We rent out foam-milling cells to scenery builders and boat yards, who run them two shifts a day and are not gentle. Each cell needs a six-axis robot arm on a pedestal, carrying a milling spindle. We buy the control cabinet separately.

1. 300 units a year, at no more than 45,000 euros each.
2. Carry 50 kg on an ISO 9409-1-80-6-M8 tool flange, with the load's centre up to 150 mm in front of the flange and 150 mm to the side.
3. Bring the wrist's centre at least 1.8 m out from the turning axis and 2.5 m above the floor.
4. Work all round the pedestal with no dead sector. Also swing the forearm from level forward to level backward over the top, without turning the base, because operators stand at the sides.
5. The three main axes turn at 150 degrees a second or faster, the three wrist axes at 220.
6. The spindle reaches 20,000 rpm with short tools, and takes a 20 mm foam cutter that stands out at least 280 mm.
7. Supply is 400 V three-phase and 6 bar air. Draw 4.5 kW in normal milling.
8. Milled foam lies within 1 mm of the program.
9. IP54, in clinging foam dust.
10. If the base's drive runs away into its end stop at full speed, no large part may break; what gives way must be cheap to replace.
11. The arm holds its pose when power fails, and still knows its position after three months unplugged.
12. At most 750 kg, liftable by crane in one piece. It stands on a concrete floor within 400 mm square; above 400 mm height it may overhang.

The maker should be a general machinery builder with plate and sheet work, welding, machining, gear cutting, grinding, heat treatment and painting, and with suppliers for iron and light-metal castings, forgings, extrusions, mouldings, rubber, electronics and catalogue drives.

The designer's answer:

**What 50 kg does to each joint**

I start at the flange and work back. With the flange 175 mm from the wrist's centre, the load's centre can lie √(325² + 150²) = 358 mm from it. That is 50 × 9.81 × 0.358 = 176 N m on axes 4 and 5, and 74 N m on axis 6.

For reach I take 145 mm from the turning axis to the shoulder, 870 to the elbow, then 210 up and 1,025 forward to the wrist's centre. Stretched, that gives 145 + 870 + 1,046 = 2,061 mm. Straight up, the wrist comes 540 + 870 + 1,046 = 2,456 mm above the mounting face, just short of 2.5 m. So the pedestal has to add height, and I make it 460 mm.

At the elbow the payload gives 50 × 9.81 × (1.046 + 0.358) = 690 N m, and about 1,180 with my estimate of forearm and wrist weights. At the shoulder I estimate 3,750 N m with everything stretched level.

**Passing over the top**

When the forearm points level backward, its line runs 210 mm below the elbow, exactly where an in-line lower arm would stand. I could put the forearm's line through the elbow axis, but then the wrist's drive shafts would have to cross the elbow reducer. Instead I set the upper arm's plane 135 mm to the left. The lower arm bows backward and continues as a hollow blade 62 mm thick, and the whole upper arm passes beside it. The gear case clears the blade by only 5 mm, so both cast faces need checking.

The side step twists the blade. I estimate about 310 MPa at the peak torque of axis 1, which rules out cast aluminium. The lower arm is therefore ductile iron, as is the turret. The base is grey iron. The castings from the elbow outward are A356 aluminium, since weight there costs torque twice. The forearm's wall is 9 mm at its thinnest, from 74 to 83 mm in radius, and sees about 24 MPa at the elbow drive's 4,000 N m peak.

All these castings are sand-cast. At 300 a year the patterns pay, and sand cores can form closed boxes that a die could not release.

**Three big drives and a spring**

Axes 1 to 3 each have the same 5 kW servo: 30 N m at stall, 5,000 rpm at most. Each has a bought cycloidal reducer with its own main bearings.

- Axis 1 has a 31:1 reducer behind a 25:100 spur pair, 124:1 in all. The reducer limits it to 1,960 N m rated and 4,900 peak. I estimate 590 kg m² with the arm stretched, so 180 degrees a second takes about 0.4 s. The hollow reducer leaves the middle free for cables.
- Axis 2 gives 30 × 153 × 0.8 = 3,670 N m, which I rate at 3,600. That is less than the 3,750 needed. A larger motor would break the common size, so I add a 6 kN gas spring. On a lever of 176 mm it takes off 1,060 N m and leaves about 2,690.
- Axis 3 has 121:1 and is rated 1,600 N m against the 1,180.

**A wrist driven from behind the elbow**

Motors at the wrist would be simpler. But two of 6.1 kg each, 1.92 m from the shoulder, load it with 230 N m, against some 90 from behind the elbow. I put all three 1.3 kW motors behind the elbow and run three nested shafts through the forearm. The outer one drives the reducer of axis 4 directly. Mitre gears, and for axis 6 a short spur train, take the motion of the other two on to theirs. All three reducers are 63:1. The ratings are 265, 320 and 200 N m for axes 4, 5 and 6.

Two of these motors stand 120 mm off the shaft line. A direct gear pair would need a wheel of about 147 mm running at 20 m/s. An idler lets the wheel shrink to 66 mm and 9 m/s.

The spur gears are 42CrMo4, hobbed, with induction-hardened teeth. Grinding the flanks would cut backlash, but the price speaks against it. On axis 1, 0.2 mm at a 100 mm radius, divided by 31, moves the wrist 0.13 mm at full reach. That is about an eighth of the 1 mm allowed.

**A full turn and still a stop**

A fixed stop block would steal some degrees from the circle. I let a 30 mm pin under the turret push a sliding T-piece, which meets a buffer 1.5 degrees past 180 on either side. The drive's peak puts 4,900 / 0.222 = 22 kN on the buffer. Behind it stands a mild-steel tube, 40 mm across with a 2.5 mm wall, which yields at about 295 mm² × 235 MPa = 69 kN. In a runaway it folds and takes most of an estimated 2.9 kJ. The pin then sees 69 kN on a 16 mm lever, about 420 MPa, so it is tempered alloy steel.

**Pedestal and spindle**

The pedestal is four 80 mm square tubes with braces, welded between laser-cut plates. The top is faced after welding. The floor plate is 344 mm square. An emergency stop, estimated at 12.7 kN m, puts about 13 kN on the worst of eight M20 anchors.

The spindle is a bought 110 mm unit, 4.5 kW and 24,000 rpm, clamped square to the flange in a sawn and bored extrusion. The cutter stands out 324 mm. As a plain 20 mm bar it would whirl at about 8,200 rpm, so the inverter holds this tool to 6,000. There the spindle's 1.8 N m takes 1.1 kW. Filtered air blows out of its nose against dust.

**Cables that twist**

Half a turn over some 200 mm twists the harness about 900 degrees a metre. Jacketed cables would not last, so the cores lie loose and greased inside the base and get their jackets outside. The battery for the encoder counts sits in the base, not in the cabinet, so that an unplugged arm keeps its position. The spindle's conduit is clamped on every link it passes, so no length crosses more than one axis.

**Order of building**

Reducer 1 goes under the turret, the base is bolted to it, and both go on the pedestal. Motors, lower arm, spring, elbow and forearm follow. The wrist housing is fitted on a bench with the two inner shafts and slides in from the front. The motor plate then closes the gear case. The fork, the tool flange, the spindle and the harness come last, and each mitre mesh is shimmed as it goes together. A hatch under the base gives a hand its way to the harness clamp.

**Check against the brief**

1. Price: not costed until quotes for the castings, drives and spindle are in. The common motor, unground spur flanks, castings left as cast between their machined faces and plain plate work serve it.
2. Payload: met on static torque at every axis. The reducers' tilting moments, and their life at two shifts a day, are to be confirmed with their maker.
3. Reach: met, 2.06 m out and 2.92 m up.
4. Full circle and over the top: met by the bare arm, with ±180 degrees at the base and -80 to +206 at the elbow. With the long cutter fitted, some poses near the limits of axes 3 and 5 would strike the arm, so soft limits in the cabinet must keep this tool out of them, whatever the program says. Their values are still to be worked out, and then go into the cabinet with the arm's data.
5. Speed: met, 178 degrees a second on the slowest main axis and 250 in the wrist. This takes up to 4,540 rpm for moments; heating over a shift is to be tested.
6. Spindle: met, 24,000 rpm and 324 mm.
7. Supply: 400 V and 6 bar are met, but the liquid-cooled spindle also needs a coolant unit, which isn't in the model. One has to be chosen, and the buyer asked where it may stand. The 4.5 kW draw is to be tested with it running.
8. Accuracy: to be tested. The reducers' lost motion and the arm's bending add to the gear backlash. Before a trial cut, their sum at the cutter has to be set against the 1 mm.
9. IP54: to be tested. Gaskets, lip seals and glands close the openings, but the joint between base and pedestal relies on two milled faces alone, and needs a film of liquid gasket as well.
10. Runaway: missed. The drive goes on pushing with 22 kN while the tube folds, so 47 of the 69 kN brake the arm and put 310 × 47 / 22 = 660 MPa on the blade, which would break. Over their 45 mm, buffer and tube also take at most 47 × 0.045 = 2.1 of the 2.9 kJ. Before release the blade needs a stronger section, with a margin at axis 1's everyday peaks too, whose 310 MPa lies above ordinary ductile iron's fatigue limit of some 200, and the tubes must fold at a lower force over a longer way. Both are still to be worked out. The blade can't just grow thicker, as the gear case passes 5 mm from one face and the balancer's guard tube 7 mm from the other. Braking with 22 kN, which holds the blade at 310 MPa, takes 2.9 / 22 = 0.132 m, and the slide's pocket has no room for that. The stop is then to be tested on a scrap base. Buffers and tubes are then renewed. The model doesn't have these changes yet: it still has the 62 mm blade and the tubes with a 2.5 mm wall.
11. Holding and memory: each of the six axis motors has a spring-closed brake and a battery-backed encoder. Holding torque and battery life are to be tested.
12. Mass, lifting and floor: met at an estimated 668 kg, with three seats for M20 eyebolts of 1,200 kg each for the folded arm and a 344 mm floor plate. The eight anchors stand close together, so their hold in the concrete is to be tested.

Two weak spots remain. The blade's estimated peak stress is close to the yield of ordinary ductile iron, so even after the change under point 10 it needs a strain-gauge test. The conduit bends tighter at the wrist than its maker would advise, so it is a wearing part. That stays open: before release its loops there must be widened, or a conduit made for such bends found.

design.py (build123d, millimetres) builds the pieces and their assembly, and ends with product, the parts list, where each made piece names the folder of its shop programs. Part 1 of 5:

FILE: design.py
"""Six-axis arm of the 50 kg class on a pedestal, with a foam-milling spindle."""
import functools
import math
from bisect import bisect
from collections import namedtuple
from itertools import accumulate

from build123d import *


# ---------------------------------------------------------------- axes
PEDESTAL_H, SHOULDER_X, SHOULDER_Z, ARM_L, ELBOW_UP, FOREARM_L, WRIST_L = 460, 145, 540, 870, 210, 1025, 175
SIDE_STEP = 135  # the forearm's plane lies this far left of the turret's, so that the upper arm folds over beside the lower one
POSE = dict(S=-31.5, L=59, U=3.5, R=72.5, B=-42.5, T=-124)
ROLL = POSE["R"] - 180  # at the zero of axis 4 the lugs of the wrist's flange stand on top
LIMITS = dict(S=(-180, 180), L=(-90, 135), U=(-80, 206), R=(-360, 360), B=(-125, 125), T=(-360, 360))

# Each link's frame: x forward, y to the robot's left, z up, with all axes at zero; the wrist's three lie half a turn round from that.
BASE = Pos(0, 0, PEDESTAL_H) * Rot(0, 0, -90)
TURRET = BASE * Rot(0, 0, POSE["S"])
LOWER = TURRET * Pos(SHOULDER_X, 0, SHOULDER_Z) * Rot(0, POSE["L"], 0)
UPPER = LOWER * Pos(0, SIDE_STEP, ARM_L) * Rot(0, -POSE["U"], 0)
FORE = UPPER * Pos(0, 0, ELBOW_UP)
WRIST = FORE * Pos(FOREARM_L, 0, 0) * Rot(ROLL, 0, 0)
TILT = WRIST * Rot(0, POSE["B"], 0)
TOOL = TILT * Pos(WRIST_L, 0, 0) * Rot(POSE["T"], 0, 0)
CENTRE, SHOULDER, HEAD, FORE_LINE = (0, 0), (SHOULDER_X, SHOULDER_Z), (0, ARM_L), (0, ELBOW_UP)


def polar(r, angle, at=CENTRE):
    return at[0] + r * math.cos(math.radians(angle)), at[1] + r * math.sin(math.radians(angle))


def circle_of(d, n, at=CENTRE):
    """n places on a bolt circle, straddling its centre lines."""
    return [polar(d / 2, (k + 0.5) * 360 / n, at) for k in range(n)]


def corners(u, v, at=CENTRE):
    return [(at[0] + a * u, at[1] + b * v) for a, b in ((-1, -1), (1, -1), (1, 1), (-1, 1))]


def mirrored(half, across=1):
    """A half outline or pattern, and its image with coordinate 0 or 1 turned round."""
    return half + [tuple(-c if k == across else c for k, c in enumerate(p)) for p in reversed(half)]


# ---------------------------------------------------------------- shop standards
STOCK, DRAFT, LEAD_IN = 3, 1.5, 0.5
CORE_PRINT = 300  # prints run out this far from a casting's origin, through its core package
PLAY, PILOT_PLAY, PRESS, DRIVE_FIT = 0.04, 0.1, 0.02, 0.08  # on the diameter
BEARING_FIT, SLIDE = 0.011, 0.01  # one ring of a bearing is pressed (k5 or N6), the other slides (H6 or g5)
PITCH = {3: 0.5, 4: 0.7, 5: 0.8, 6: 1, 8: 1.25, 10: 1.5, 12: 1.75, 20: 2.5}
TAP_DRILL = {3: 2.5, 4: 3.3, 5: 4.2, 6: 5, 8: 6.8, 10: 8.5, 12: 10.2, 20: 17.5}
CLEARANCE = {3: 3.4, 4: 4.5, 5: 5.5, 6: 6.6, 8: 9, 10: 11, 12: 13.5, 20: 22}
SCREW_HEAD = {3: (5.5, 2.5), 4: (7, 3), 5: (8.5, 4), 6: (10, 5), 8: (13, 6), 10: (16, 8), 12: (18, 10), 20: (30, 17)}  # ISO 4762: across, key
Key = namedtuple("Key", "w h in_shaft in_hub length")  # DIN 6885 A; the tubes take the low form of part 3
SHAFT_KEY, TUBE_KEY = Key(4, 4, 2.5, 1.8, 12), Key(8, 5, 3.1, 2, 14)
HUB_SCREW, DOG_SCREW, PLUG = (4, 6), (8, 10), (10, 8)  # thread, length: ISO 4026 twice, DIN 906
FINE_PITCH = {10: 1, 12: 1.5, 14: 1, 16: 1.5}
SHIM_T, SHIM_D = 1, {12: 16, 30: 35}  # every shim is drawn at the middle of its range, 0.5 to 1.5 in steps of 0.05
WASHERS = {4: (4.3, 16, 1.2), 6: (6.4, 18, 1.6), 8: (8.4, 16, 1.6), 20: (21, 37, 3)}  # bore, across, thick
TOOTHED_WASHER, RING_LUG_T = (6.4, 11, 0.7), 1  # under each earth screw a toothed washer bites bare metal, and one ring lug lies on it
EARTH_STACK = TOOTHED_WASHER[2] + RING_LUG_T
SMALL_DOWEL, LARGE_DOWEL = (8, 16), (10, 24)  # across, length
SMALL_EYE, LARGE_EYE = (12, 23, 32), (20, 33, 44)  # seats for DIN 580 eyebolts of 340 and 1200 kg, which come out after the lift: thread, depth, boss
GAUGE_D, GAUGE_DEPTH = 6, 6  # at an axis's zero a gauge drops into a reamed hole in each of its two links

# ---------------------------------------------------------------- bought drives
# Cycloidal reducers. z = 0 is the case's mounting face; the pilot points back to the motor, the output face stands at out.
Reducer = namedtuple("Reducer", "d flange pilot back body carrier out bore ratio kg")
S_GEAR = Reducer(346, 25, 280, 10, 284, 250, 100, 82, 31, 52)
L_GEAR = Reducer(294, 22, 246, 8, 248, 222, 108, 44, 153, 42)
U_GEAR = Reducer(238, 24, 192, 20, 196, 176, 82, 44, 121, 22)
R_GEAR = Reducer(208, 20, 160, 16, 174, 164, 50, 44, 63, 9.5)
B_GEAR = Reducer(159, 14, 126, 6, 130, 116, 48, 20, 63, 5.4)
T_GEAR = Reducer(133, 14, 106, 12, 110, 100, 34, 20, 63, 3.4)
GREASE_ROOM, GREASE_WAY_D = (8, 12), 4
# AC servos. z = 0 is the flange's face; the sockets look along x.
Motor = namedtuple("Motor", "side flange pilot circle screw stator brake cap cap_d shaft shaft_l key rotor end_tap socket")
MAIN = Motor(180, 18, 114.3, 200, 12, 108, 152, 180, 84, 28, 40, Key(8, 7, 4, 3.3, 22), 96, (10, 22), 88)
SMALL = Motor(100, 10, 95, 115, 6, 110, 150, 176, 70, 19, 48, Key(6, 6, 3.5, 2.8, 22), 50, (6, 16), 130)
SOCKET_H = 14

# ---------------------------------------------------------------- pedestal
PLATE_W, TOP_T, TOP_STOCK, FLOOR_W = 420, 24, 25, 344
FLOOR_T = TOP_STOCK
POST_W, POST_WALL, POST_AT = 80, 4, 128
BRACE_W, BRACE_WALL, BRACE_LEAN = 40, 3, 17
POST_L = PEDESTAL_H - TOP_T - FLOOR_T
ANCHORS, ANCHOR_D = [polar(POST_AT, a) for a in range(0, 360, 90)] + corners(62, 62), 22  # for M20 floor anchors, between the posts
HATCH_AT, HAND_HOLE, HATCH_RIM = (-68, -26), (100, 42), 18  # under the harness clamp and the twist loop: middle, half sizes

# ---------------------------------------------------------------- base
FOOT_H, DRUM_R, DRUM_H, WELL_R = 38, 210, 192, 182
DECK_UNDER, DECK_TOP = 85, 105
CEILING = DECK_UNDER - STOCK
BOX_X, BOX_W, BOX_H, BOX_WALL, BOX_FLOOR = -330, 260, 172, 20, 8  # connector box
WING_X, WING_Y = -222, 160  # behind the base bolts the box is as wide as the stop that it carries
BASE_EYES, BASE_EYE_Z = mirrored([(-55, 152)]), 127  # in the well, for the bare casting
DECK_HOLES = circle_of(310, 4)  # they hold the casting on the mill, and are plugged
GASKET_T, PANEL_T = 2, 6
PANEL_X = BOX_X - GASKET_T
INLETS, INLET_ROWS = [((-42, 41), 130), ((72, 41), 70)], 32  # heavy-duty housings 24 B and 6 B: place and screw centres
AIR_UNION, UNION_D, UNION_L = (-38, 75), 14, 22
GLANDS, GLAND_D, GLAND_L = [(-284, 44), (-254, 44)], 16, 22  # the coolant hoses pass the box's side wall unbroken, and are joined outside the robot
# Stop of axis 1: the turret's pin pushes a slide along a pocket in the box's roof, and the slide meets a buffer 1.5 degrees past each limit.
# The buffer bears the drive's peak, 22 kN. In a runaway the tube behind it folds at some 70 kN; the two take the stretched arm's 2.9 kJ in 45 mm, and are then renewed.
STOP_R, STOP_PIN_Z, DOG_UNDER, DOG_D = 222, 181, 204, 52
STOP_FLOOR, STOP_T, STOP_TOP, STOP_TRAVEL = 170, 25, 204, 38
STOP_NOSE, STOP_BAR, STOP_BACK, STEM_W, BAR_L, STOP_PLAY = -208, -278, -306, 34, 84, 1  # the slide is a T
CRUSH_AT, CRUSH_D, CRUSH_WALL, CRUSH_L, LANE_W = (-254, STOP_FLOOR + STOP_T / 2), 40, 2.5, 52, 54
KEEPER_Z, KEEPER_X, KEEPER_W, KEEPER_L = STOP_FLOOR + STOP_T + STOP_PLAY, -308, 40, 200
BOARD_W, BOARD_H, BOARD_T, BOARD_AT, STANDOFF_L = 140, 56, 1.6, (-28, 116), 10
BOARD_HOLES = corners(BOARD_W / 2 - 5, BOARD_H / 2 - 5)
BATTERY_AT = (78, 114)

# ---------------------------------------------------------------- turret
DISC_R, DISC_UNDER, DISC_TOP = 197, 196, 260
S_FACE, S_MOTOR_Z, S_ROOF = DECK_TOP + S_GEAR.out, 258, 236
S_MODULE, S_TEETH, S_WHEEL_Z = 2, (25, 100), 218
S_MOTOR_AT = (-S_MODULE * sum(S_TEETH) / 2, 0)
CHEEK_IN, CHEEK_MID, CHEEK_OUT, RING_R, RECESS_R = 97, 140, 182, 166, 147
L_FACE, L_MOTOR_Y = 90, 118
CHEEK = [(160, 320, 56), (*SHOULDER, RING_R), (-150, 450, 60), (-150, 313, 60)]  # circles that the outline wraps
CHEEK_DISH = [(-5, 314, 30), (-62, 470, 30), (-140, 440, 30), (-140, 314, 30)]
CHEEK_WINDOW, WINDOW_D = (-4, 388), 62  # cable way to the shoulder motor, which passes its plug of 46
TURRET_EYES = [(-20, CHEEK_MID, 644), (-112, -130, 281), (56, -158, 281)]  # three slings lift the whole arm, folded back over the turret
BEAM_ROWS = [(-110, 296, 366, 108, 190, 2.3), (-102, 266, 380, 84, 220, 2.6), (-80, 250, 378, 72, 238, (2.8, 4)), (-48, 240, 356, 70, 246, (2.6, 5)), (0, 236, 352, 70, 249, (2.4, 5)),
             (44, 236, 352, 70, 254, (2.4, 5)), (74, 238, 364, 66, 260, (2.5, 5)), (93, 240, 410, 62, 266, (2.7, 4)), (104, 240, 490, 58, 274, (3, 4)), (124, 242, 570, 54, 284, (3.2, 3)),
             (154, 246, 570, 54, 281, (3.1, 3)), (174, 256, 550, 60, 262, (2.8, 3)), (181, 274, 510, 80, 232, 2.5)]  # it swells into the cheek: y, under, top, back, front, fullness
BEAM_ROOM = [(90, 268), (214, 268), (222, 296), (178, 333), (90, 333)]
CHEEK_ROOM = [(46, 268), (200, 268, 30), (256, 336, 30), (256, 412), (215, 386), (145, 372), (46, 398)]
BEAM_END, PIN_FACE, PIN_BOSS_D = BEAM_ROWS[0][0], -132, 60
LOW_PIN, HIGH_PIN, PIN_D, PIN_DEPTH = (SHOULDER_X, 350), (-70, 646), 30, 32
# The buffers of axes 2 and 3 are met within a degree past the limits, well before the balancer bottoms or a motor is struck.
BUFFER_D, BUFFER_H, BUFFER_STUD = 40, 20, 10
OVERRUN = 0.5
HUB_CAM, CAM_BUFFER, BACK_BUFFER = (37, 52), (168, 38), (-183, 122, 516)  # at the front limit a cam on the arm's hub, between these angles, meets a buffer on the beam

# ---------------------------------------------------------------- lower arm
# The arm bows backward. Above its swelling it goes on as a blade, which the whole upper arm passes, and a drum reaches from the blade to the elbow's reducer.
ARM_MID, HUB_R, HEAD_R, HEAD_DRUM_R = -48, 142, 120, 107
HUB_IN, HUB_OUT, HUB_SEAT, HUB_WEB, CUP_R = 64, -64, L_FACE - L_GEAR.out, -46, 130
BLADE_IN, BLADE_OUT, U_OUTPUT = -38, -100, 12
HEAD_SEAT = SIDE_STEP + U_OUTPUT
HEAD_IN, HEAD_OUT, HEAD_WEB = HEAD_SEAT + 6, BLADE_OUT - 2, HEAD_SEAT - 20
HUB_RELIEF, HEAD_RELIEF = HUB_SEAT - 14, HEAD_SEAT - 8  # floors of the dishes inside the reducers' bolt circles
ARM_ROWS = [(10, -134, 134, -58, 56, (7, 3)), (70, -122, 120, -60, 58, (7, 3)), (130, -101, 98, -62, 62, (6, 3)), (210, -86, 72, -66, 80, (5.5, 3)), (308, -84, 52, -80, 92, (5, 3.4)),
            (360, -134, 41, -90, 92, (4.4, 3)), (406, -184, 32, -97, 86, (3.8, 3)), (432, -194, 26, -99, 54, (3.4, 3)), (446, -198, 22, BLADE_OUT, 6, (3.2, 3)),
            (466, -200, 20, BLADE_OUT, -26, (3.4, 3)), (510, -198, 12, BLADE_OUT, BLADE_IN, (4.5, 3)), (580, -186, 4, BLADE_OUT, BLADE_IN, (4.5, 3)),
            (660, -170, 8, BLADE_OUT, BLADE_IN, (4.5, 3)), (770, -141, 48, BLADE_OUT, BLADE_IN, (4.5, 3.5)), (880, -112, 108, -96, -40, 4.5)]  # z, back, front, right, left, fullness
ARM_ROOM = [(146, -82, 76, -48, 50, 4), (210, -72, 58, -52, 66, 3.6), (310, -69, 36, -66, 78, 3.2), (362, -116, 24, -77, 58, 3), (399, -159, 14, -83, 44, 2.8), (420, -170, 8, -85, 20, 2.6),
            (433, -173, 6, -86, -14, 2.6), (456, -175, 4, -88, -42, 2.8), (506, -180, -3, -86, -51, 3), (580, -172, -10, -83, -50, 3), (660, -156, -6, -88, -50, 3),
            (750, -132, 22, -88, -50, 3)]  # walls of 12 to 14, which swell inward round the window, where the swelling runs out and at the blade's core hole
RAKE, RAKE_Z, RAKE_SPAN = 30, 450, 145  # round the swelling's end the sections lean forward, so that it runs out in a long slope
CORE_HOLES, CORE_HOLE_D = {(-20, 270): -78, (-92, 560): BLADE_OUT - 2}, 56  # place: face
ARM_WINDOW = [(-64, 378, 20), (-101, 413, 18)]
RAIL_BOSS, RAIL_Y, RAIL_T = (-62, 720), -198, 10
BACK_LUG = [(-4, 298), (40, 298), (17, 352), (-4, 352)]  # it lands on the cheek's buffer
ELBOW_DOG, DOG_LANE = {"+X": -16, "-X": -56}, (-147, 136)  # faces of the dog under the gear case, and where the head's buffers meet them
ARM_EYE_X, ARM_EYE = -193, (-64, 560)  # over the casting's centre of mass
# The balancer measures 520 to 845 between its eyes, and the arm uses 550 to 840; the rod is then still 112 inside the cylinder, on its guide and its piston.
EYE_W, EYE_D, CYLINDER_D, CYLINDER_L, GUARD_D, GUARD_L, ROD_D, ROD_L = 34, 72, 76, 476, 84, 424, 32, 476
PISTON_L, GUIDE_L = 25, 60
STRUT_Y = PIN_FACE - 1 - EYE_W / 2

# ---------------------------------------------------------------- elbow and forearm
BARREL_IN, BARREL_OUT, BARREL_R, U_FACE = 24, 186, 140, U_OUTPUT + U_GEAR.out
BARREL = [(44, -66, 94), (0, 0, BARREL_R), (96, 236, 20), (-20, 240, 30), (-95, 150, -36), (0, 0, BARREL_R)]
CASE_BACK, CASE_FLOOR, CASE_WEB, ROOT_X, ROOT_R = -60, -14, 4, 125, 138
CASE = [(55, 127, 28), (190, 184, 26), (190, 324, 26), (-168, 324, 20), (-168, 184, 20), (-55, 127, 28)]
CASE_ROWS = [(-20, -140, 180, 134, 319, (5, 2.2), 250), (15, -116, 172, 130, 332, (4.5, 2.2), 244), (55, -114, 146, 124, 342, (3.5, 2.2), 230), (112, -120, 124, 100, 338, (2.2, 2), 214)]
TOP_PAD_Z, PLATE_BACK, T_MOTOR_X = 368, -78, -124
TOP_LUG, TOP_LUG_Z, LIFTING_EAR = (78, 2), 428, (58, 300)  # the lug carries the conduit's clamp
ELBOW_EYE = (32, 40)
DOG_SIDE = [(DOG_LANE[0] + u, DOG_LANE[1] + v) for u, v in ((-20, -13), (20, -13), (100, -2), (20, 53), (-20, 53))]  # the stop dog runs out along the gear case's underside
DOG_RIB, DOG_RIB_Y = [(-30, 128), (4, 128), (106, 152), (106, 200), (-30, 200)], (-120, -98)  # it braces the dog against the forearm's flange
# The core of the barrel's hollow ring rests in two windows, which vent it and let its sand out, and are then plugged.
RING_ROOM, RING_WINDOW_D, CORE_JOINT_X = (124, 154), 28, 40
CORE_JOINT_Y = sum(RING_ROOM) / 2
RING_WINDOWS = {"-X": (-135, (CORE_JOINT_Y, 0)), "-Z": (-153, (CORE_JOINT_X, CORE_JOINT_Y))}  # face and place
# Idlers bridge the centre distances, so that the gears stay small: 9 m/s at the rear, 7 m/s across the wrist.
WRIST_MODULE, REAR_TEETH, CROSS_TEETH, MOTOR_RISE = 1.5, (28, 44, 44), (24, 32), 20  # pinion, idler, wheel; gear, idler
IDLER_R = WRIST_MODULE * sum(REAR_TEETH[1:]) / 2
REAR_IDLERS = [polar(IDLER_R, a, FORE_LINE) for a in (MOTOR_RISE, 180 - MOTOR_RISE)]
R_MOTOR_AT, B_MOTOR_AT = (polar(IDLER_R + WRIST_MODULE * sum(REAR_TEETH[:2]) / 2, a, FORE_LINE) for a in (MOTOR_RISE, 180 - MOTOR_RISE))
ROOT_T, ROOT_PILOT, COLLAR_X, COLLAR_R = 18, 170, 770, 108
FORE_SKIN = [(112, 141), (94, 168, 40), (85, 280), (87, 284), (87, 304), (83, 308), (84, 625, 120), (COLLAR_R, 682, 40)]  # radius, x, blend

# ---------------------------------------------------------------- wrist
NECK_X, NECK_FLANGE_T, NECK_BORE = COLLAR_X + R_GEAR.out - FOREARM_L, 18, 62
NECK_FLANGE = [(0, 0, 94), (-88, -20, 12), (-62, -84, 12)]
NECK_ROWS = [(-196, -62, 62, -61, 61, 2.1), (-170, -57, 57, -56, 56, 2.3), (-125, -53, 53, -47, 47, 3), (-70, -52, 52, -40, 40, 4), (-20, -52, 52, -40, 40, 4), (42, -52, 52, -42, 42, 4)]
B_BACK, B_FACE, B_FLANGE_R = 32, 54, 82
FORK_IN, FORK_FLOOR, FORK_OUT, COVER_OUT, COVER_WALL = -58, -76, -104, -125, 7
CROSS_X = WRIST_MODULE * sum(CROSS_TEETH)
COVER = mirrored([(146, 54, 24), (66, 90, 90), (-32, 90, 50), (-76, 50, 30)])
GEAR_ROOM = [(0, 0, 56), (CROSS_X, 0, 49)]
T_FACE, T_RIM, T_HOUSING_R, SIDE_PAD, SIDE_IN, SIDE_OUT = 125, 150, 88, 80, 58, 120
B_OUT_Y, VENT_FACE = B_FACE + B_GEAR.out, SIDE_OUT - 1.5
SIDE_ARM, SIDE_ARM_FACE = [(0, 0, 114), (84, -64, 66), (84, 64, 66)], [(0, 0, 100), (128, -38, 20), (128, 38, 20)]
MITRE_MODULE, BIG_MITRE, SMALL_MITRE, MITRE_FACE = 2, 28, 18, 8
SMALL_BACK, PINION_BACK, BEND_BACK = 28, 55, 47  # the mitre gears' mounting distances
SMALL_HUB, PINION_HUB, BEND_HUB, COUPLING_HUB = (12, 24, 24), (30, 44, 46), (12, 34, 38), (12, 34, 41)  # bore, across, set screw
CARTRIDGE_Y, CROSS_SHAFT_Y, CARRIER_NOSE, B_STUB, T_STUB = -SMALL_BACK - SHIM_T, -13, -56, -30, -28
TRUNNION_FACE, CARTRIDGE_FACE, CARRIER_FACE = -45, -71, NECK_X + 11  # where the flanges' shims lie
FLANGE_T, FLANGE_CIRCLE = 16, 80  # ISO 9409-1-80-6-M8
DOWEL_AT = (FLANGE_CIRCLE / 2, 0)
BEARINGS = {6901: (12, 24, 6), 6702: (15, 21, 4), 6806: (30, 42, 7), 6908: (40, 62, 12), 6809: (45, 58, 7)}
LIP_SEAL = (45, 62, 8)

# ---------------------------------------------------------------- spindle and bracket
ADAPTER_L, BRACKET_T, BRACKET_W, BRACKET_ENDS = 40, 20, 190, (-110, 442)
BRACKET_X = ADAPTER_L + BRACKET_T
GUARD_T, GUARD_X, GUARD_FROM, END_PLATE_TO, EYE_AT, EYE_HOLE = 12, 204, 336, 45, (159, 388), 64
SPINDLE_AT, SPINDLE_D, SPINDLE_BACK = (165, 0), 110, 290
CLAMP_ENDS, CLAMP_W, CLAMP_R, CLAMP_GAP, EAR_T = (-83, 65), 168, 70, 2, 24
PURGE_AT, PURGE_X = (185, 24), SPINDLE_AT[0] + 85  # the spindle's fitting for sealing air
REGULATOR_AT, REGULATOR_D, REGULATOR_L, REGULATOR_NECK = (158, -6), 84, 84, 40
CUTTER_D, CUTTER_TIP, FLUTE_L = 20, 620, 110  # it would whirl near 8000 rpm, so the inverter holds this tool to 6000

# ---------------------------------------------------------------- turned pieces: (diameter, length) steps from z = 0, outside and inside
Steps = namedtuple("Steps", "outer inner")
CABLE_TUBE = Steps([(68, 4), (60 + DRIVE_FIT, 20), (60 - PLAY, 153)], [(54, 177)])
STOP_PIN = Steps([(30 + 3 * PRESS, 68)], [])
HARNESS_NECK = Steps([(84 + DRIVE_FIT, 8), (68, 33)], [(62, 11), (54, 30)])  # it turns with the turret, and roofs the tube's mouth and seal
NECK_Z, NECK_TOP = S_MOTOR_Z - 9, S_MOTOR_Z + 32
# The spur gears are finish-hobbed in tempered steel and induction-hardened at the teeth only; their backlash allows for flanks that are not ground
CENTRE_GEAR = Steps([(S_MODULE * (S_TEETH[1] + 2), 15)], [(80, 15)])
S_PINION = Steps([(S_MODULE * (S_TEETH[0] + 2), 17), (42, 13)], [(MAIN.shaft, 30)])
REAR_PINION = Steps([(WRIST_MODULE * (REAR_TEETH[0] + 2), 12), (36, 18)], [(SMALL.shaft, 30)])
REAR_IDLER = Steps([(WRIST_MODULE * (REAR_TEETH[1] + 2), 10), (34, 12)], [(24 - BEARING_FIT, 6), (21, 10), (24 - BEARING_FIT, 6)])
R_WHEEL = Steps([(WRIST_MODULE * (REAR_TEETH[2] + 2), 12), (58, 15)], [(42 + SLIDE, 8), (45, 19)])
R_WHEEL_RELIEF = (51, 8, 11)  # the keyway runs out in a groove, short of the bearing's seat: across, from, to
B_WHEEL = Steps([(WRIST_MODULE * (REAR_TEETH[2] + 2), 9), (44, 7)], [(30, 16)])
CROSS_GEAR = Steps([(WRIST_MODULE * (CROSS_TEETH[0] + 2), 16), (24, 7)], [(12, 23)])
CROSS_IDLER = Steps([(WRIST_MODULE * (CROSS_TEETH[1] + 2), 16)], [(24 - BEARING_FIT, 6), (21, 4), (24 - BEARING_FIT, 6)])
REAR_IDLER_PIN = Steps([(16 + PRESS, 6), (26, 16), (15, 1), (12 - SLIDE, 22.1)], [(CLEARANCE[6], 45.1)])
CROSS_IDLER_PIN = Steps([(12 + PRESS, 6), (19, 3), (15, 1), (12 - SLIDE, 16.1)], [(CLEARANCE[6], 26.1)])
COUPLING = Steps([(34, 48)], [(SMALL.shaft + PLAY, 33), (12, 15)])  # it slides on the motor's key as the forearm warms
PAIR_GAP = 74  # between the two bearings that locate the bend tube and hold its front end straight
# Pinion carrier, trunnion and cartridge slide into their seats with their gears on, and are screwed down by a flange, on a shim.
CARRIER = Steps([(96, 9), (70 - PLAY, 20), (52, CARRIER_NOSE - NECK_X - 30)], [(44, CARRIER_NOSE - NECK_X - 15 - PAIR_GAP), (42 + SLIDE, 7), (39, PAIR_GAP), (42 + SLIDE, 7)])
BEARING_SPACER = Steps([(34, PAIR_GAP)], [(30.1, PAIR_GAP)])
CARTRIDGE = Steps([(40 - SLIDE, 43), (62, 7)], [(24 + SLIDE, 6), (21, 38), (24 + SLIDE, 6)])
TRUNNION = Steps([(40 - SLIDE, 17), (70, 8), (LIP_SEAL[0], 10), (40 + BEARING_FIT, 15)], CARTRIDGE.inner)  # spigot, flange, the fork seal's track, the fork bearing's journal
RING_GROOVE, RETAINING_RING = (39, 47, 48.1), (39, 44, 1)  # across, from, to; bore, across, thick
TOOL_FLANGE = Steps([(40 - PLAY, 3), (100, FLANGE_T)], [(20, FLANGE_T - 3), (50, 6)])
ADAPTER = Steps([(50 - PLAY, 5), (100, ADAPTER_L), (50 - PLAY, 5)], [(32, ADAPTER_L + 10)])
BALANCER_PIN = Steps([(PIN_D + PRESS, PIN_DEPTH), (PIN_D - PLAY, EYE_W + 2)], [(11, PIN_DEPTH + EYE_W + 2)])
PIN_CAP = Steps([(46, PIN_FACE - EYE_W - 2 - RAIL_Y)], [(11, PIN_FACE - EYE_W - 2 - RAIL_Y)])
RAIL_SPACER = Steps([(28, PIN_FACE - RAIL_Y)], [(11, PIN_FACE - RAIL_Y)])

# ---------------------------------------------------------------- keyed shafts: steps, where they start along their line, key, and its places from that start
# The three nested shafts are located at the wrist and float at the elbow, 1 mm each way; the aluminium forearm outgrows them by 0.35 at 30 K.
# The flange shaft is steadied by a ball bearing at the foot of each reamed end of the bend tube. They whirl at 5700 rpm, and run at 3900 at most.
Shaft = namedtuple("Shaft", "outer inner start key seats")
STEADY_DEPTH = 200
R_TUBE = Shaft([(45 + BEARING_FIT, 36), (48, 727), (45 + 2 * PRESS, 21)], [(36, 784)], -34, TUBE_KEY, (11, 773))
B_TUBE = Shaft([(27 + 2 * PRESS, 34), (32, 841), (30 + BEARING_FIT, 8), (29.9, PAIR_GAP - 2), (30 + BEARING_FIT, 35)],
               [(21 + SLIDE, STEADY_DEPTH), (20, 990 - 2 * STEADY_DEPTH), (21 + SLIDE, STEADY_DEPTH - 6), (24 - BEARING_FIT, 6)], 6, TUBE_KEY, (973,))
T_BAR = Shaft([(14.5, 179), (15 + BEARING_FIT, 5), (17, 594), (15 + BEARING_FIT, 5), (14.5, 187), (12 - SLIDE, 22)], [], 20, SHAFT_KEY, (984.5,))
# The lathe takes 1000, so the two inner shafts each end in a tail that is shrunk on up to a shoulder, and holds six times the peak torque
B_TAIL = Shaft([(30 + BEARING_FIT, 24), (32, 75)], [(21.2, 64), (27, 35)], -59, TUBE_KEY, (8.5,))
T_TAIL = Shaft([(12 + BEARING_FIT, 14), (14, 80), (10 + 1.5 * PRESS, 24)], [], -74, SHAFT_KEY, (7.5,))
CROSS_SHAFT = Shaft([(12 + BEARING_FIT, 22), (15, 38), (12 + BEARING_FIT, 30)], [], -CROSS_SHAFT_Y, SHAFT_KEY, (7.5, 82.5))

# ---------------------------------------------------------------- screws: frame, the way the heads look, where they bear, places, size, length
# All go in with threadlocker, which also seals those whose holes open into a grease room.
Screws = namedtuple("Screws", "frame way head places size length")
BASE_BOLTS = Screws(BASE, "+Z", FOOT_H + WASHERS[20][2], corners(186, 154) + corners(154, 186), 20, 70)
HATCH_SCREWS = Screws(BASE, "-Z", -TOP_T - GASKET_T - PANEL_T, [(HATCH_AT[0] + u, HATCH_AT[1] + v) for u in (-107, 0, 107) for v in (-51, 51)], 6, 16)
PANEL_SCREWS = Screws(BASE, "-X", PANEL_X - PANEL_T, mirrored([(119, 22), (119, 90), (112, 160), (40, 162)], 0), 6, 20)
INLET_SCREWS = Screws(BASE, "-X", PANEL_X - PANEL_T - 5, [p for at, span in INLETS for p in corners(span / 2, INLET_ROWS / 2, at)], 4, 10)
BOARD_SCREWS = Screws(BASE, "+X", PANEL_X + STANDOFF_L + BOARD_T, [(BOARD_AT[0] + u, BOARD_AT[1] + v) for u, v in BOARD_HOLES], 3, 6)
BATTERY_SCREWS = Screws(BASE, "+X", PANEL_X + 3, [(BATTERY_AT[0] + u, BATTERY_AT[1]) for u in (-22, 22)], 4, 8)
EARTH_SCREW = Screws(BASE, "-X", -DRUM_R - EARTH_STACK, [(-86, 118)], 6, 12)
PANEL_EARTH = Screws(BASE, "+X", PANEL_X + EARTH_STACK, [(-94, 74)], 6, 12)
KEEPER_SCREWS = Screws(BASE, "+Z", KEEPER_Z + PANEL_T, [(-318, y) for y in (-70, 0, 70)], 6, 16)
CRUSH_SCREWS = [Screws(BASE, way, s * (WING_Y - 3.5), [CRUSH_AT], 8, 90) for way, s in (("-Y", -1), ("+Y", 1))]  # they slide out through the walls as the tubes fold
S_OUT = Screws(BASE, "-Z", DECK_UNDER, circle_of(210, 16), 12, 40)
S_CASE = Screws(TURRET, "-Z", S_FACE - S_GEAR.flange, circle_of(316, 16), 12, 45)
S_MOTOR = Screws(TURRET, "+Z", S_MOTOR_Z + MAIN.flange, circle_of(MAIN.circle, 4, S_MOTOR_AT), 12, 35)
L_CASE = Screws(TURRET, "+Y", L_MOTOR_Y, circle_of(272, 24, SHOULDER), 10, 45)
L_MOTOR = Screws(TURRET, "+Y", L_MOTOR_Y + MAIN.flange, circle_of(MAIN.circle, 4, SHOULDER), 12, 35)
L_OUT = Screws(LOWER, "-Y", HUB_WEB, circle_of(184, 18), 12, 50)
U_OUT = Screws(LOWER, "-Y", HEAD_WEB, circle_of(140, 12, HEAD), 12, 40)
PIN_SCREW = Screws(TURRET, "-Y", RAIL_Y, [LOW_PIN], 10, 110)
RAIL_SCREW = Screws(LOWER, "-Y", RAIL_Y - RAIL_T, [HIGH_PIN], 10, 120)
SPACER_SCREW = Screws(LOWER, "-Y", RAIL_Y - RAIL_T, [RAIL_BOSS], 10, 90)
U_CASE = Screws(UPPER, "-Y", U_FACE - U_GEAR.flange, circle_of(216, 16), 10, 45)
U_MOTOR = Screws(UPPER, "+Y", BARREL_OUT + MAIN.flange, circle_of(MAIN.circle, 4), 12, 40)
ROOT_SCREWS = Screws(UPPER, "+X", ROOT_X + ROOT_T, circle_of(252, 24, FORE_LINE), 8, 35)
PLATE_SCREWS = Screws(UPPER, "-X", PLATE_BACK, mirrored([(82, 156), (40, 309)], 0) + [(173, 200), (172, 309), (-146, 313), (-148, 189)], 8, 35)
PLATE_DOWELS, SIDE_DOWELS, SADDLE_DOWELS = mirrored([(118, 176)], 0), mirrored([(116, 44)]), mirrored([(sum(CLAMP_ENDS) / 2, 62)])
REAR_IDLER_SCREWS = Screws(UPPER, "-X", CASE_FLOOR - sum(n for _, n in REAR_IDLER_PIN.outer[1:]) - WASHERS[6][2], REAR_IDLERS, 6, 60)
CROSS_IDLER_SCREW = Screws(TILT, "-Y", FORK_FLOOR - sum(n for _, n in CROSS_IDLER_PIN.outer[1:]) - WASHERS[6][2], [(CROSS_X / 2, 0)], 6, 40)
SIDE_MOTORS = Screws(UPPER, "-X", PLATE_BACK - SMALL.flange, circle_of(SMALL.circle, 4, R_MOTOR_AT) + circle_of(SMALL.circle, 4, B_MOTOR_AT), 6, 20)
T_MOTOR = Screws(UPPER, "-X", T_MOTOR_X - SMALL.flange, circle_of(SMALL.circle, 4, FORE_LINE), 6, 20)
R_CASE = Screws(FORE, "+X", COLLAR_X + R_GEAR.flange, circle_of(190, 20), 8, 35)
R_OUT = Screws(WRIST, "+X", NECK_X + NECK_FLANGE_T, mirrored([polar(73, a) for a in (20, 74, 110, 150)]), 10, 35)
B_CASE = Screws(WRIST, "+Y", B_FACE + B_GEAR.flange, circle_of(145, 16), 6, 25)
B_OUT = Screws(TILT, "+Y", SIDE_OUT - 7, [polar(45, a) for a in range(0, 360, 30)], 8, 25)
CARRIER_SCREWS = Screws(WRIST, "-X", NECK_X + 6, circle_of(83, 4), 5, 16)
TRUNNION_SCREWS = Screws(WRIST, "-Y", TRUNNION_FACE - 4, circle_of(56, 8), 5, 16)
CARTRIDGE_SCREWS = Screws(TILT, "-Y", CARTRIDGE_FACE - 4, circle_of(50, 4, (CROSS_X, 0)), 4, 12)
SIDE_SEAT = SIDE_PAD + 20
SIDE_SCREWS = Screws(TILT, "+Y", SIDE_SEAT + WASHERS[8][2], mirrored([(116, 24), (135, 42)]), 8, 35)
COVER_SCREWS = Screws(TILT, "-Y", FORK_OUT - 9, mirrored([(134, 46), (42, 81), (-58, 54)]), 6, 20)
T_CASE = Screws(TILT, "+X", T_FACE + T_GEAR.flange, circle_of(122, 12), 5, 25)
T_OUT = Screws(TOOL, "+X", -9, [polar(FLANGE_CIRCLE / 2, a) for a in range(60, 360, 60)], 8, 20)
TOOL_SCREWS = Screws(TOOL, "+X", BRACKET_X - 9, circle_of(FLANGE_CIRCLE, 6), 8, 65)
SADDLE_SCREWS = Screws(TOOL, "-X", ADAPTER_L, corners(58, 81, (sum(CLAMP_ENDS) / 2, 0)), 8, 45)
CAP_SCREWS = Screws(TOOL, "+X", SPINDLE_AT[0] + 18, mirrored([(sum(CLAMP_ENDS) / 2 + u, 73) for u in (-58, 0, 58)]), 8, 35)
GUARD_SCREWS = Screws(TOOL, "-X", ADAPTER_L, [(y, (GUARD_T - BRACKET_W) / 2) for y in (352, 388, 424)], 6, 35)
END_SCREWS = Screws(TOOL, "-X", ADAPTER_L, [(BRACKET_ENDS[1] - GUARD_T / 2, z) for z in (-65, -19, 27)], 6, 35)
REGULATOR_SCREWS = Screws(TOOL, "+Y", BRACKET_ENDS[1] + 8, circle_of(100, 4, REGULATOR_AT), 5, 20)
BOND_SCREW = Screws(TOOL, "+Y", CLAMP_ENDS[1] + EARTH_STACK, [(116, -58)], 6, 12)
VALVE_AT = (262, -58)
VALVE_SCREWS = Screws(TOOL, "-X", ADAPTER_L - 6, [(VALVE_AT[0] + u, VALVE_AT[1] + 32) for u in (-24, 24)], 5, 16)

# ---------------------------------------------------------------- grease inlet and vent of each wrist reducer, where they cross its joint face
Ways = namedtuple("Ways", "frame way head places")
GREASE_WAYS = dict(R=Ways(WRIST, "+X", NECK_X, [polar(73, a) for a in (50, 230)]), B=Ways(TILT, "+Y", B_FACE + B_GEAR.out, [polar(45, 75), polar(26, 225)]),
                   T=Ways(TILT, "+X", T_FACE, [polar(60, a) for a in (60, 240)]))

# ---------------------------------------------------------------- cable clamps and conduit rings
CORES_D, NECK_D, TRUNK_D, BRANCH_D, CLAMP_H, CLAMP_SPAN, CLAMP_FOOT = 25, 29, 34, 30, 28, 64, 8
BASE_CLAMP, TURRET_CLAMP, RAIL_CLAMPS, ELBOW_CLAMP = (-150, -28), (-24, -165), [(-36, 330), (-66, 570)], (48, 258)
REAR_CLAMP = (0, 360)
BASE_PAD_Z, TURRET_PAD_Z, CASE_SIDE, EAR_X = 56, 284, -119, PLATE_BACK - STOCK
BASE_CLAMP_SCREWS = Screws(BASE, "-Z", BASE_PAD_Z - CLAMP_FOOT, [(BASE_CLAMP[0], BASE_CLAMP[1] + v) for v in (-CLAMP_SPAN / 2, CLAMP_SPAN / 2)], 6, 20)
TURRET_CLAMP_SCREWS = Screws(TURRET, "+Z", TURRET_PAD_Z + CLAMP_FOOT, [(TURRET_CLAMP[0] + u, TURRET_CLAMP[1]) for u in (-CLAMP_SPAN / 2, CLAMP_SPAN / 2)], 6, 20)
RAIL_CLAMP_SCREWS = Screws(LOWER, "-Y", RAIL_Y - RAIL_T - CLAMP_FOOT, [(x + u, z) for x, z in RAIL_CLAMPS for u in (-CLAMP_SPAN / 2, CLAMP_SPAN / 2)], 6, 16)
ELBOW_CLAMP_SCREWS = Screws(UPPER, "-Y", CASE_SIDE - CLAMP_FOOT, [(ELBOW_CLAMP[0] + u, ELBOW_CLAMP[1]) for u in (-CLAMP_SPAN / 2, CLAMP_SPAN / 2)], 6, 20)
REAR_CLAMP_SCREWS = Screws(UPPER, "-X", EAR_X - CLAMP_FOOT, [(0, REAR_CLAMP[1] + v) for v in (-CLAMP_SPAN / 2, CLAMP_SPAN / 2)], 6, 20)
# A stay under the forearm takes the harness across the blade's plane, in the sector that the lower arm never enters.
STAY_PAD, STAY_CLAMP, STAY_TIE, TIE_TURN, STAY_Z = (244, -24), (296, -228), (260, -142), 52, -104
STAY = [(214, -8), (214, -70, 40), (252, -150, 40), (252, -244), (340, -244), (340, -150, 40), (274, -8)]
STAY_SCREWS = Screws(FORE, "-Z", STAY_Z - RAIL_T, [(STAY_PAD[0] + u, STAY_PAD[1]) for u in (-17, 17)], 8, 20)
STAY_CLAMP_SCREWS = Screws(FORE, "+Z", STAY_Z + CLAMP_FOOT, [(STAY_CLAMP[0] + u, STAY_CLAMP[1]) for u in (-CLAMP_SPAN / 2, CLAMP_SPAN / 2)], 6, 16)
# The spindle's conduit is clamped on each link that it passes: on the elbow, on an arm of the wrist's flange, on the fork, and on the bracket.
CONDUIT_D, RING_SPAN, RING_H, WRIST_RING_H = 38, 66, 40, 90
TOP_RING_SCREWS = Screws(UPPER, "+Z", TOP_LUG_Z + CLAMP_FOOT, [polar(RING_SPAN / 2, a, TOP_LUG) for a in (-90, 90)], 8, 20)
RING_ARM_X, WRIST_RING, RING_TURN, RING_TILT = R_OUT.head + 2, (106, -266), 45, 45  # the ring stands beside the room that the spindle takes when the wrist folds back
RING_ARM_SCREWS = Screws(WRIST, "+X", RING_ARM_X + RAIL_T, [polar(79, a) for a in (-38, -56)], 8, 20)
WRIST_RING_SCREWS = Screws(WRIST, "-X", RING_ARM_X - CLAMP_FOOT, [polar(RING_SPAN / 2, RING_TURN + a, WRIST_RING) for a in (180, 0)], 8, 20)
FORK_SPAN = 56  # the foot lies inside the side arm's ring of screws
FORK_CLAMP_SCREWS = Screws(TILT, "+Y", VENT_FACE + CLAMP_FOOT, mirrored([(0, FORK_SPAN / 2)]), 6, 20)
CLAMP_SCREWS = [BASE_CLAMP_SCREWS, TURRET_CLAMP_SCREWS, ELBOW_CLAMP_SCREWS, REAR_CLAMP_SCREWS, FORK_CLAMP_SCREWS]
MOUTH, MOUTH_H, MOUTH_SPAN, MOUTH_TURN = (-4, 228), 64, 76, 6  # the clamp on the end of the spindle's lines
MOUTH_SCREWS = Screws(TOOL, "-Z", BRACKET_W / 2 - CLAMP_FOOT, [polar(MOUTH_SPAN / 2, MOUTH_TURN + a, MOUTH) for a in (-90, 90)], 8, 20)
LUG_SCREWS = Screws(TOOL, "+Z", BRACKET_W / 2 + GUARD_T, [(ADAPTER_L + BRACKET_T / 2, MOUTH[1] + v) for v in (-36, 36)], 6, 25)
JUNCTION_AT, JUNCTION_Y, JUNCTION_BOX = (30, 150), BARREL_OUT - 3, (48, 30, 90)
JUNCTION_SCREWS = Screws(UPPER, "+Y", JUNCTION_Y + 4, [(JUNCTION_AT[0] + u, JUNCTION_AT[1] + 42) for u in (-22, 22)], 6, 16)
BOX_EARTH = Screws(UPPER, "+Y", JUNCTION_Y + JUNCTION_BOX[2] + EARTH_STACK, [JUNCTION_AT], 6, 12)
EARTH_SCREWS = [EARTH_SCREW, BOND_SCREW, PANEL_EARTH, BOX_EARTH]
MANIFOLD_AT, MANIFOLD, HOSE_PITCH, FITTING_L = (-36, 240), (18, 42, 24), 28, 14  # coolant and air pass beside the junction box, not through it
HOSE_PORTS = {name: MANIFOLD_AT[1] + k * HOSE_PITCH for k, name in enumerate(("air", "feed", "return"), -1)}
MANIFOLD_SCREWS = Screws(UPPER, "+Y", CASE[1][0] + MANIFOLD[2], [(MANIFOLD_AT[0], MANIFOLD_AT[1] + s * HOSE_PITCH / 2) for s in (-1, 1)], 5, 35)


# ================================================================ sketches and features
WAYS = {"+X": (1, 0, 0), "-X": (-1, 0, 0), "+Y": (0, 1, 0), "-Y": (0, -1, 0), "+Z": (0, 0, 1), "-Z": (0, 0, -1)}
LEAN = math.tan(math.radians(DRAFT))


def sign(way):
    return 1 if way[0] == "+" else -1


def point(axis, h, at=CENTRE):
    """The point at h along an axis; at holds the other two coordinates in the order x, y, z."""
    u, v = at[:2]
    return Vector({"X": (h, u, v), "Y": (u, h, v), "Z": (u, v, h)}[axis[-1]])


def station(way, h, at=CENTRE, spin=0):
    """A place whose z looks the given way."""
    return Plane(point(way, h, at), x_dir=WAYS["+Y" if way[1] == "X" else "+X"], z_dir=WAYS[way]).location * Rot(0, 0, spin)


def rounded_polygon(points, radii):
    ends = []
    for k, (p, r) in enumerate(zip(points, radii)):
        a, b = (points[k - 1] - p).normalized(), (points[(k + 1) % len(points)] - p).normalized()
        half = math.radians(a.get_angle(b)) / 2
        ends.append((p + a * (r / math.tan(half)), p + (a + b).normalized() * (r / math.sin(half) - r), p + b * (r / math.tan(half))) if r else (p,))
    return closed(ends)


def closed(ends):
    """A face through corners (one point) and arcs (three), joined by lines."""
    edges = []
    for this, following in zip(ends, ends[1:] + ends[:1]):
        edges += [Edge.make_three_point_arc(*this)] if len(this) == 3 else []
        edges += [Edge.make_line(this[-1], following[0])] if (this[-1] - following[0]).length > 1e-6 else []
    return Face(Wire(edges))


def outline(axis, h, places, r=0):
    """A sketch square to an axis, through corners (u, v) or (u, v, radius)."""
    return rounded_polygon([point(axis, h, p) for p in places], [p[2] if len(p) > 2 else r for p in places])


def wrapped(axis, h, circles, less=0):
    """A sketch that wraps circles (u, v, radius) anticlockwise; a negative radius is a hollow."""
    circles = [(u, v, r - less) for u, v, r in circles]
    normals = [math.degrees(math.atan2(b[1] - a[1], b[0] - a[0]) - math.acos((a[2] - b[2]) / math.dist(a[:2], b[:2]))) for a, b in zip(circles, circles[1:] + circles[:1])]
    arcs = []
    for k, c in enumerate(circles):
        turn = (normals[k] - normals[k - 1]) % 360 - (360 if c[2] < 0 else 0)
        arcs.append(tuple(point(axis, h, polar(c[2], normals[k - 1] + turn * f, c)) for f in (0, 0.5, 1)))
    return closed(arcs)


def turn_about(axis, profile, at=CENTRE, mode=Mode.ADD):
    """Revolves a half section of (radius, height) or (radius, height, blend) about an axis."""
    sketch = rounded_polygon([point(axis, p[1], (at[0] - p[0], at[1])) for p in profile], [p[2] if len(p) > 2 else 0 for p in profile])
    return revolve(sketch, Axis(point(axis, 0, at), WAYS["+" + axis[-1]]), mode=mode)


def rod(axis, d, a, b, places=(CENTRE,), mode=Mode.ADD):
    """Cylinders along an axis, from a to b."""
    with Locations(*[station("+" + axis[-1], (a + b) / 2, at) for at in places]):
        Cylinder(d / 2, abs(b - a), mode=mode)


def boss(axis, d, foot, top, at=CENTRE, edge=2, mode=Mode.ADD, slope=2 * LEAN):
    """A round boss or cast pocket: d across at its top, wider toward its foot."""
    turn_about(axis, [(0, foot), (d / 2 + abs(top - foot) * slope, foot), (d / 2, top, edge), (0, top)], at, mode)


def prism(axis, places, a, b, r=0, mode=Mode.ADD):
    """Extrudes an outline along an axis, from a to b."""
    return extrude(outline(axis, a, places, r), b - a, dir=WAYS["+" + axis[-1]], mode=mode)


def inset(places, by):
    """A convex anticlockwise outline of (u, v, radius), moved inward."""
    out = []
    for before, p, after in zip(places[-1:] + places[:-1], places, places[1:] + places[:1]):
        a, b = (Vector(*before[:2]) - Vector(*p[:2])).normalized(), (Vector(*after[:2]) - Vector(*p[:2])).normalized()
        q = Vector(*p[:2]) + (a + b) * (by / math.sin(math.radians(a.get_angle(b))))
        out.append((q.X, q.Y, p[2] - by))
    return out


def drafted(axis, sketches, edges=()):
    """A solid with straight flanks through sketches; edges: (end, radius) rounds its low (0) or high (-1) end."""
    with BuildPart() as block:
        loft(sketches, ruled=True)
        for end, r in edges:
            fillet(block.faces().filter_by(GeomType.PLANE).sort_by(getattr(Axis, axis))[end].edges(), r)
    return block.part

def pad(axis, places, foot, top, r=0, edge=0, mode=Mode.ADD):
    """A cast pad or pocket whose flanks lean in from its foot."""
    places = [p if len(p) > 2 else (*p, r) for p in places]
    add(drafted(axis, [outline(axis, foot, places), outline(axis, top, inset(places, abs(top - foot) * LEAN))], [(-(top > foot), edge)] * bool(edge)), mode=mode)


# Machined features. Each goes in from top to floor, against the way that its set-up looks.
Cut = namedtuple("Cut", "kind size top floor places more")


def spot(d, top, floor, places=(CENTRE,), inner=0):
    """A round face or pocket; inner is left alone."""
    return Cut("spot", d, top, floor, list(places), inner)


def seat(d, top, floor, places=(CENTRE,), inner=0):
    """An H7 bore with a lead-in; inner is open already."""
    return Cut("seat", d, top, floor, list(places), inner)


def spigot(d, face_d, top, floor):
    """A pilot that is left standing on a round face."""
    return Cut("spigot", face_d, top, floor, [CENTRE], d)


def back_face(d, inner, top, floor):
    """A ring behind a flange, for a disc cutter."""
    return Cut("back", d, top, floor, [CENTRE], inner)


def flat(u, v, top, floor, at=CENTRE, corner=10):
    """A milled flat, u by v."""
    return Cut("flat", (u, v), top, floor, [at], corner)


def holes(d, top, floor, places):
    """Drilled through."""
    return Cut("hole", d, top, floor, list(places), 0)


def sunk(d, top, floor, places):
    """Flat-bottomed counterbores."""
    return Cut("sunk", d, top, floor, list(places), 0)


def reamed(d, top, floor, places, blind=True):
    return Cut("ream", d, top, floor, list(places), 3 * blind)


def taps(size, top, floor, places, blind=True):
    """Tapped holes; blind ones are drilled two pitches deeper."""
    return Cut("tap", size, top, floor, list(places), 2 * PITCH[size] * blind)


def ports(top, floor, places, size=PLUG[0], blind=False):
    """Fine threads for plugs and unions."""
    return Cut("port", size, top, floor, list(places), 2 * blind)


def clear_for(screws, floor, top=None):
    return holes(CLEARANCE[screws.size], screws.head if top is None else top, floor, screws.places)


def tapped_for(screws, top, through=None):
    depth = screws.head - sign(screws.way) * (screws.length + math.ceil(1.5 * PITCH[screws.size]))
    return taps(screws.size, top, depth if through is None else through, screws.places, through is None)


def dowel_holes(sizes, way, face, places):
    return reamed(sizes[0], face, face - sign(way) * (sizes[1] / 2 + 1), places)


def gauge_hole(way, face, at):
    return reamed(GAUGE_D, face, face - sign(way) * GAUGE_DEPTH, [at])


def eye_face(sizes, way, face, places):
    """The spot face for an eyebolt's collar."""
    return spot(sizes[2] + 2, face + sign(way) * STOCK, face, places)


def eye_thread(sizes, way, face, places):
    return taps(sizes[0], face, face - sign(way) * sizes[1], places)


def idler_seat(pin, screws, face, through):
    """The spot face, bore and thread of an idler's pin."""
    s, (d, length) = sign(screws.way), pin.outer[0]
    return [spot(pin.outer[1][0] + 4, face + s * STOCK, face, screws.places), seat(round(d), face, face - s * (length + 0.5), screws.places), tapped_for(screws, face - s * (length + 0.5), through)]


def drill_for(cut):
    return TAP_DRILL[cut.size] if cut.kind == "tap" else cut.size - FINE_PITCH[cut.size] if cut.kind == "port" else cut.size - 0.1 * (cut.kind == "ream")


def cutter(cut):
    """Half section of a round feature, downward from its mouth."""
    r, depth = cut.size / 2, abs(cut.top - cut.floor)
    if cut.kind in ("spot", "spigot", "back"):
        return [(cut.more / 2, 0), (r, 0), (r, -depth), (cut.more / 2, -depth)]
    if cut.kind == "seat":
        return [(0, 0), (r + LEAD_IN, 0), (r, -LEAD_IN), (r, -depth), (0, -depth)]
    if cut.kind == "ream" and cut.more:
        return [(0, 0), (r, 0), (r, -depth - cut.more), (0, -depth - cut.more - r / math.tan(math.radians(70)))]
    if cut.kind in ("tap", "port") and cut.more:
        core = drill_for(cut) / 2
        return [(0, 0), (r, 0), (r, -depth), (core, -depth), (core, -depth - cut.more), (0, -depth - cut.more - core / math.tan(math.radians(70)))]
    return [(0, 0), (r, 0), (r, -depth), (0, -depth)]


def machine(*setups):
    """Takes the features of set-ups, {way: [cuts]}, out of the piece being built."""
    for way, cuts in (item for setup in setups for item in setup.items()):
        for cut in cuts:
            if cut.kind == "flat":
                prism(way, corners(cut.size[0] / 2, cut.size[1] / 2, cut.places[0]), cut.top, cut.floor, cut.more, Mode.SUBTRACT)
                continue
            tool = turn_about("Z", cutter(cut), mode=Mode.PRIVATE)
            with Locations(*[station(way, cut.top, at) for at in cut.places]):
                add(tool, mode=Mode.SUBTRACT)


def stepped(steps, inside=False):
    """(radius, z) along stepped diameters, with a lead-in on every outer corner."""
    s, z, line = -1 if inside else 1, 0, []
    for k, (d, length) in enumerate(steps):
        low, high = (not 0 <= j < len(steps) or s * (d - steps[j][0]) > 2 * LEAD_IN for j in (k - 1, k + 1))
        line += [(d / 2 - s * LEAD_IN, z), (d / 2, z + LEAD_IN)] if low else [(d / 2, z)]
        z += length
        line += [(d / 2, z - LEAD_IN), (d / 2 - s * LEAD_IN, z)] if high else [(d / 2, z)]
    return line


def length_of(steps):
    return sum(length for _, length in steps.outer)


def hub_of(steps):
    """A gear's hub: its bore, its diameter and the height of its set screw."""
    return steps.inner[-1][0], steps.outer[-1][0], length_of(steps) - steps.outer[-1][1] / 2


def turn_steps(steps):
    turn_about("Z", stepped(steps.outer) + (stepped(steps.inner, True) or [(0, 0), (0, length_of(steps))])[::-1])


def shoulder(shaft, k):
    """Where a shaft's step k begins along its line."""
    return shaft.start + sum(length for _, length in shaft.outer[:k])


def keyed_d(shaft):
    """The nominal diameter at a shaft's key seats."""
    return round(shaft.outer[bisect(list(accumulate(n for _, n in shaft.outer)), shaft.seats[0])][0])


def keyway(bore, key, a, b):
    """A hub's keyway, toward +x."""
    prism("Z", mirrored([(0, -key.w / 2), (bore / 2 + key.in_hub, -key.w / 2)]), a, b, mode=Mode.SUBTRACT)


def key_on(d, z, key, mode=Mode.ADD):
    """A round-ended key, or its seat, in a shaft toward +x."""
    extrude(wrapped("X", d / 2 - key.in_shaft, [(0, z + s * (key.length - key.w) / 2, key.w / 2) for s in (-1, 1)]), key.h, dir=(1, 0, 0), mode=mode)


# Off each gear's teeth. A spur mesh has 0.2 on axis 1 and 0.15 in the wrist, of which quenching takes up to 0.1 and the pilots' play 0.08 and 0.03.
BACKLASH, MITRE_BACKLASH = 0.05, 0.02  # in modules


def half_tooth(module, teeth, r, backlash=BACKLASH):
    """Half the angle that a 20 degree involute tooth takes at radius r."""
    pitch_r, pressure = module * teeth / 2, math.radians(20)
    roll = math.acos(min(pitch_r * math.cos(pressure) / r, 1))
    return math.degrees((math.pi / 2 - backlash) / teeth + math.tan(pressure) - pressure - math.tan(roll) + roll)


def tooth_gaps(module, teeth, width):
    """Cuts spur teeth into a blank; one tooth stands on +x."""
    radii = [module * (teeth / 2 + k) for k in (-1.25, -0.1, 1.1)]
    flanks = [tuple(Vector(*polar(r, 360 * k / teeth + s * half_tooth(module, teeth, r))) for r in radii[::-s]) for k in range(teeth) for s in (-1, 1)]
    extrude(Face(Wire.make_circle(radii[-1] + module), [closed(flanks).outer_wire()]), width, dir=(0, 0, 1), mode=Mode.SUBTRACT)


# ---------------------------------------------------------------- flowing bodies
def section(x, y0, y1, z0, z1, n, mid, slope):
    """The outline across X at x: y0 to y1 wide at height mid, z0 to z1 high. n: 2 an ellipse, 6 nearly square. Both halves lean in from mid."""
    y, half, edges = (y0 + y1) / 2, (y1 - y0) / 2, []
    for high, power in zip((z1 - mid, z0 - mid), n):
        lean = min(slope * abs(high), 0.6 * half)
        turns = [k * math.pi / 400 for k in range(401)]
        rise = [abs(math.sin(t)) ** (2 / power) if 0 < k < 400 else 0 for k, t in enumerate(turns)]
        fine = [Vector(x, y + (half - lean * r) * math.copysign(abs(math.cos(t)) ** (2 / power), math.cos(t)), mid + high * r) for t, r in zip(turns, rise)]
        run = [0, *accumulate((b - a).length for a, b in zip(fine, fine[1:]))]
        spots = [(bisect(run, s := run[-1] * k / 12) - 1, s) for k in range(1, 12)]
        points = [fine[0], *(fine[i] + (fine[i + 1] - fine[i]) * ((s - run[i]) / (run[i + 1] - run[i])) for i, s in spots), fine[-1]]
        ways = [Vector(0, -lean, way * high).normalized() * (run[-1] / 12) for way in (1, -1)]
        edges.append(Edge.make_spline(points, ways, parameters=list(range(13)), scale=False))
    return Wire(edges)


def even(rows):
    """Rows at even steps, on curves that pass through the given ones and never overshoot them."""
    table = [(*r[:5], *(r[5] if isinstance(r[5], tuple) else (r[5], r[5])), r[6]) for r in rows]
    steps = [math.hypot(b[0] - a[0], max(abs(v - u) for u, v in zip(a[1:5], b[1:5]))) for a, b in zip(table, table[1:])]
    rates = [[(v - u) / h for u, v in zip(a, b)] for a, b, h in zip(table, table[1:], steps)]
    slopes = [rates[0], *([2 * p * q / (p + q) if p * q > 0 else 0 for p, q in zip(a, b)] for a, b in zip(rates, rates[1:])), rates[-1]]
    out, count = [], min(max(round(sum(steps) / 15), 20), 40)
    for i in range(count):
        s, k = i * sum(steps) / (count - 1), 0
        while k < len(steps) - 1 and s > steps[k]:
            s, k = s - steps[k], k + 1
        t, h = s / steps[k], steps[k]
        r = [(1 + 2 * t) * (1 - t) ** 2 * a + t * (1 - t) ** 2 * h * p + t * t * (3 - 2 * t) * b + t * t * (t - 1) * h * q for a, b, p, q in zip(table[k], table[k + 1], slopes[k], slopes[k + 1])]
        out.append((*r[:5], (r[5], r[6]), r[7]))
    return out


def flowing(rows, mid=0, wall=0, at=Plane.XY):
    """Sections for a loft along X through rows (x, y0, y1, z0, z1, n[, mid]); with wall, those of the room inside."""
    rows = [(*r, mid)[:7] for r in rows]
    near = [(rows[max(k - 1, 0)], rows[min(k + 1, len(rows) - 1)]) for k in range(len(rows))]
    rows = [(r[0], *(r[i] + wall * math.hypot(1, (b[i] - a[i]) / (b[0] - a[0])) * (1 if i % 2 else -1) for i in range(1, 5)), *r[5:]) for r, (a, b) in zip(rows, near)]
    return [Face(at * section(*r, LEAN)) for r in even(rows)]


# ================================================================ pedestal
def make_floor_plate():
    with BuildPart() as plate:
        prism("Z", corners(FLOOR_W / 2, FLOOR_W / 2), 0, FLOOR_T, 12)
        rod("Z", ANCHOR_D, 0, FLOOR_T, ANCHORS, Mode.SUBTRACT)
    return plate.part


MILL_HOLES = [at for at in HATCH_SCREWS.places if math.hypot(*at) < 130]  # they hold the plate on the mill before they are tapped
TOP_PLATE_DRILLED = {"+Z": [holes(TAP_DRILL[HATCH_SCREWS.size], TOP_STOCK, 0, MILL_HOLES)]}
TOP_PLATE_CUTS = {"+Z": [spot(610, TOP_STOCK, TOP_T, inner=280)]}
TOP_PLATE_JIG = {"+Z": [taps(20, TOP_T, 0, BASE_BOLTS.places, False)], "-Z": [taps(HATCH_SCREWS.size, 0, 12, HATCH_SCREWS.places)]}


def make_top_plate():
    with BuildPart() as plate:
        prism("Z", corners(PLATE_W / 2 + 4, PLATE_W / 2 + 4), 0, TOP_STOCK, 6)
        prism("Z", corners(*HAND_HOLE, HATCH_AT), 0, TOP_STOCK, 20, Mode.SUBTRACT)
        machine(TOP_PLATE_DRILLED, TOP_PLATE_CUTS, TOP_PLATE_JIG)
    return plate.part


HATCH = corners(*(half + HATCH_RIM for half in HAND_HOLE), HATCH_AT)
DRAIN_D, DRAIN_AT = 12, (-140, HATCH_AT[1])
HATCH_TAPS = {"+Z": [ports(PANEL_T, 0, [DRAIN_AT], DRAIN_D)]}


def make_hatch():
    with BuildPart() as hatch:
        prism("Z", HATCH, 0, PANEL_T, 12)
        rod("Z", CLEARANCE[HATCH_SCREWS.size], 0, PANEL_T, HATCH_SCREWS.places, Mode.SUBTRACT)
        machine(HATCH_TAPS)
    return hatch.part
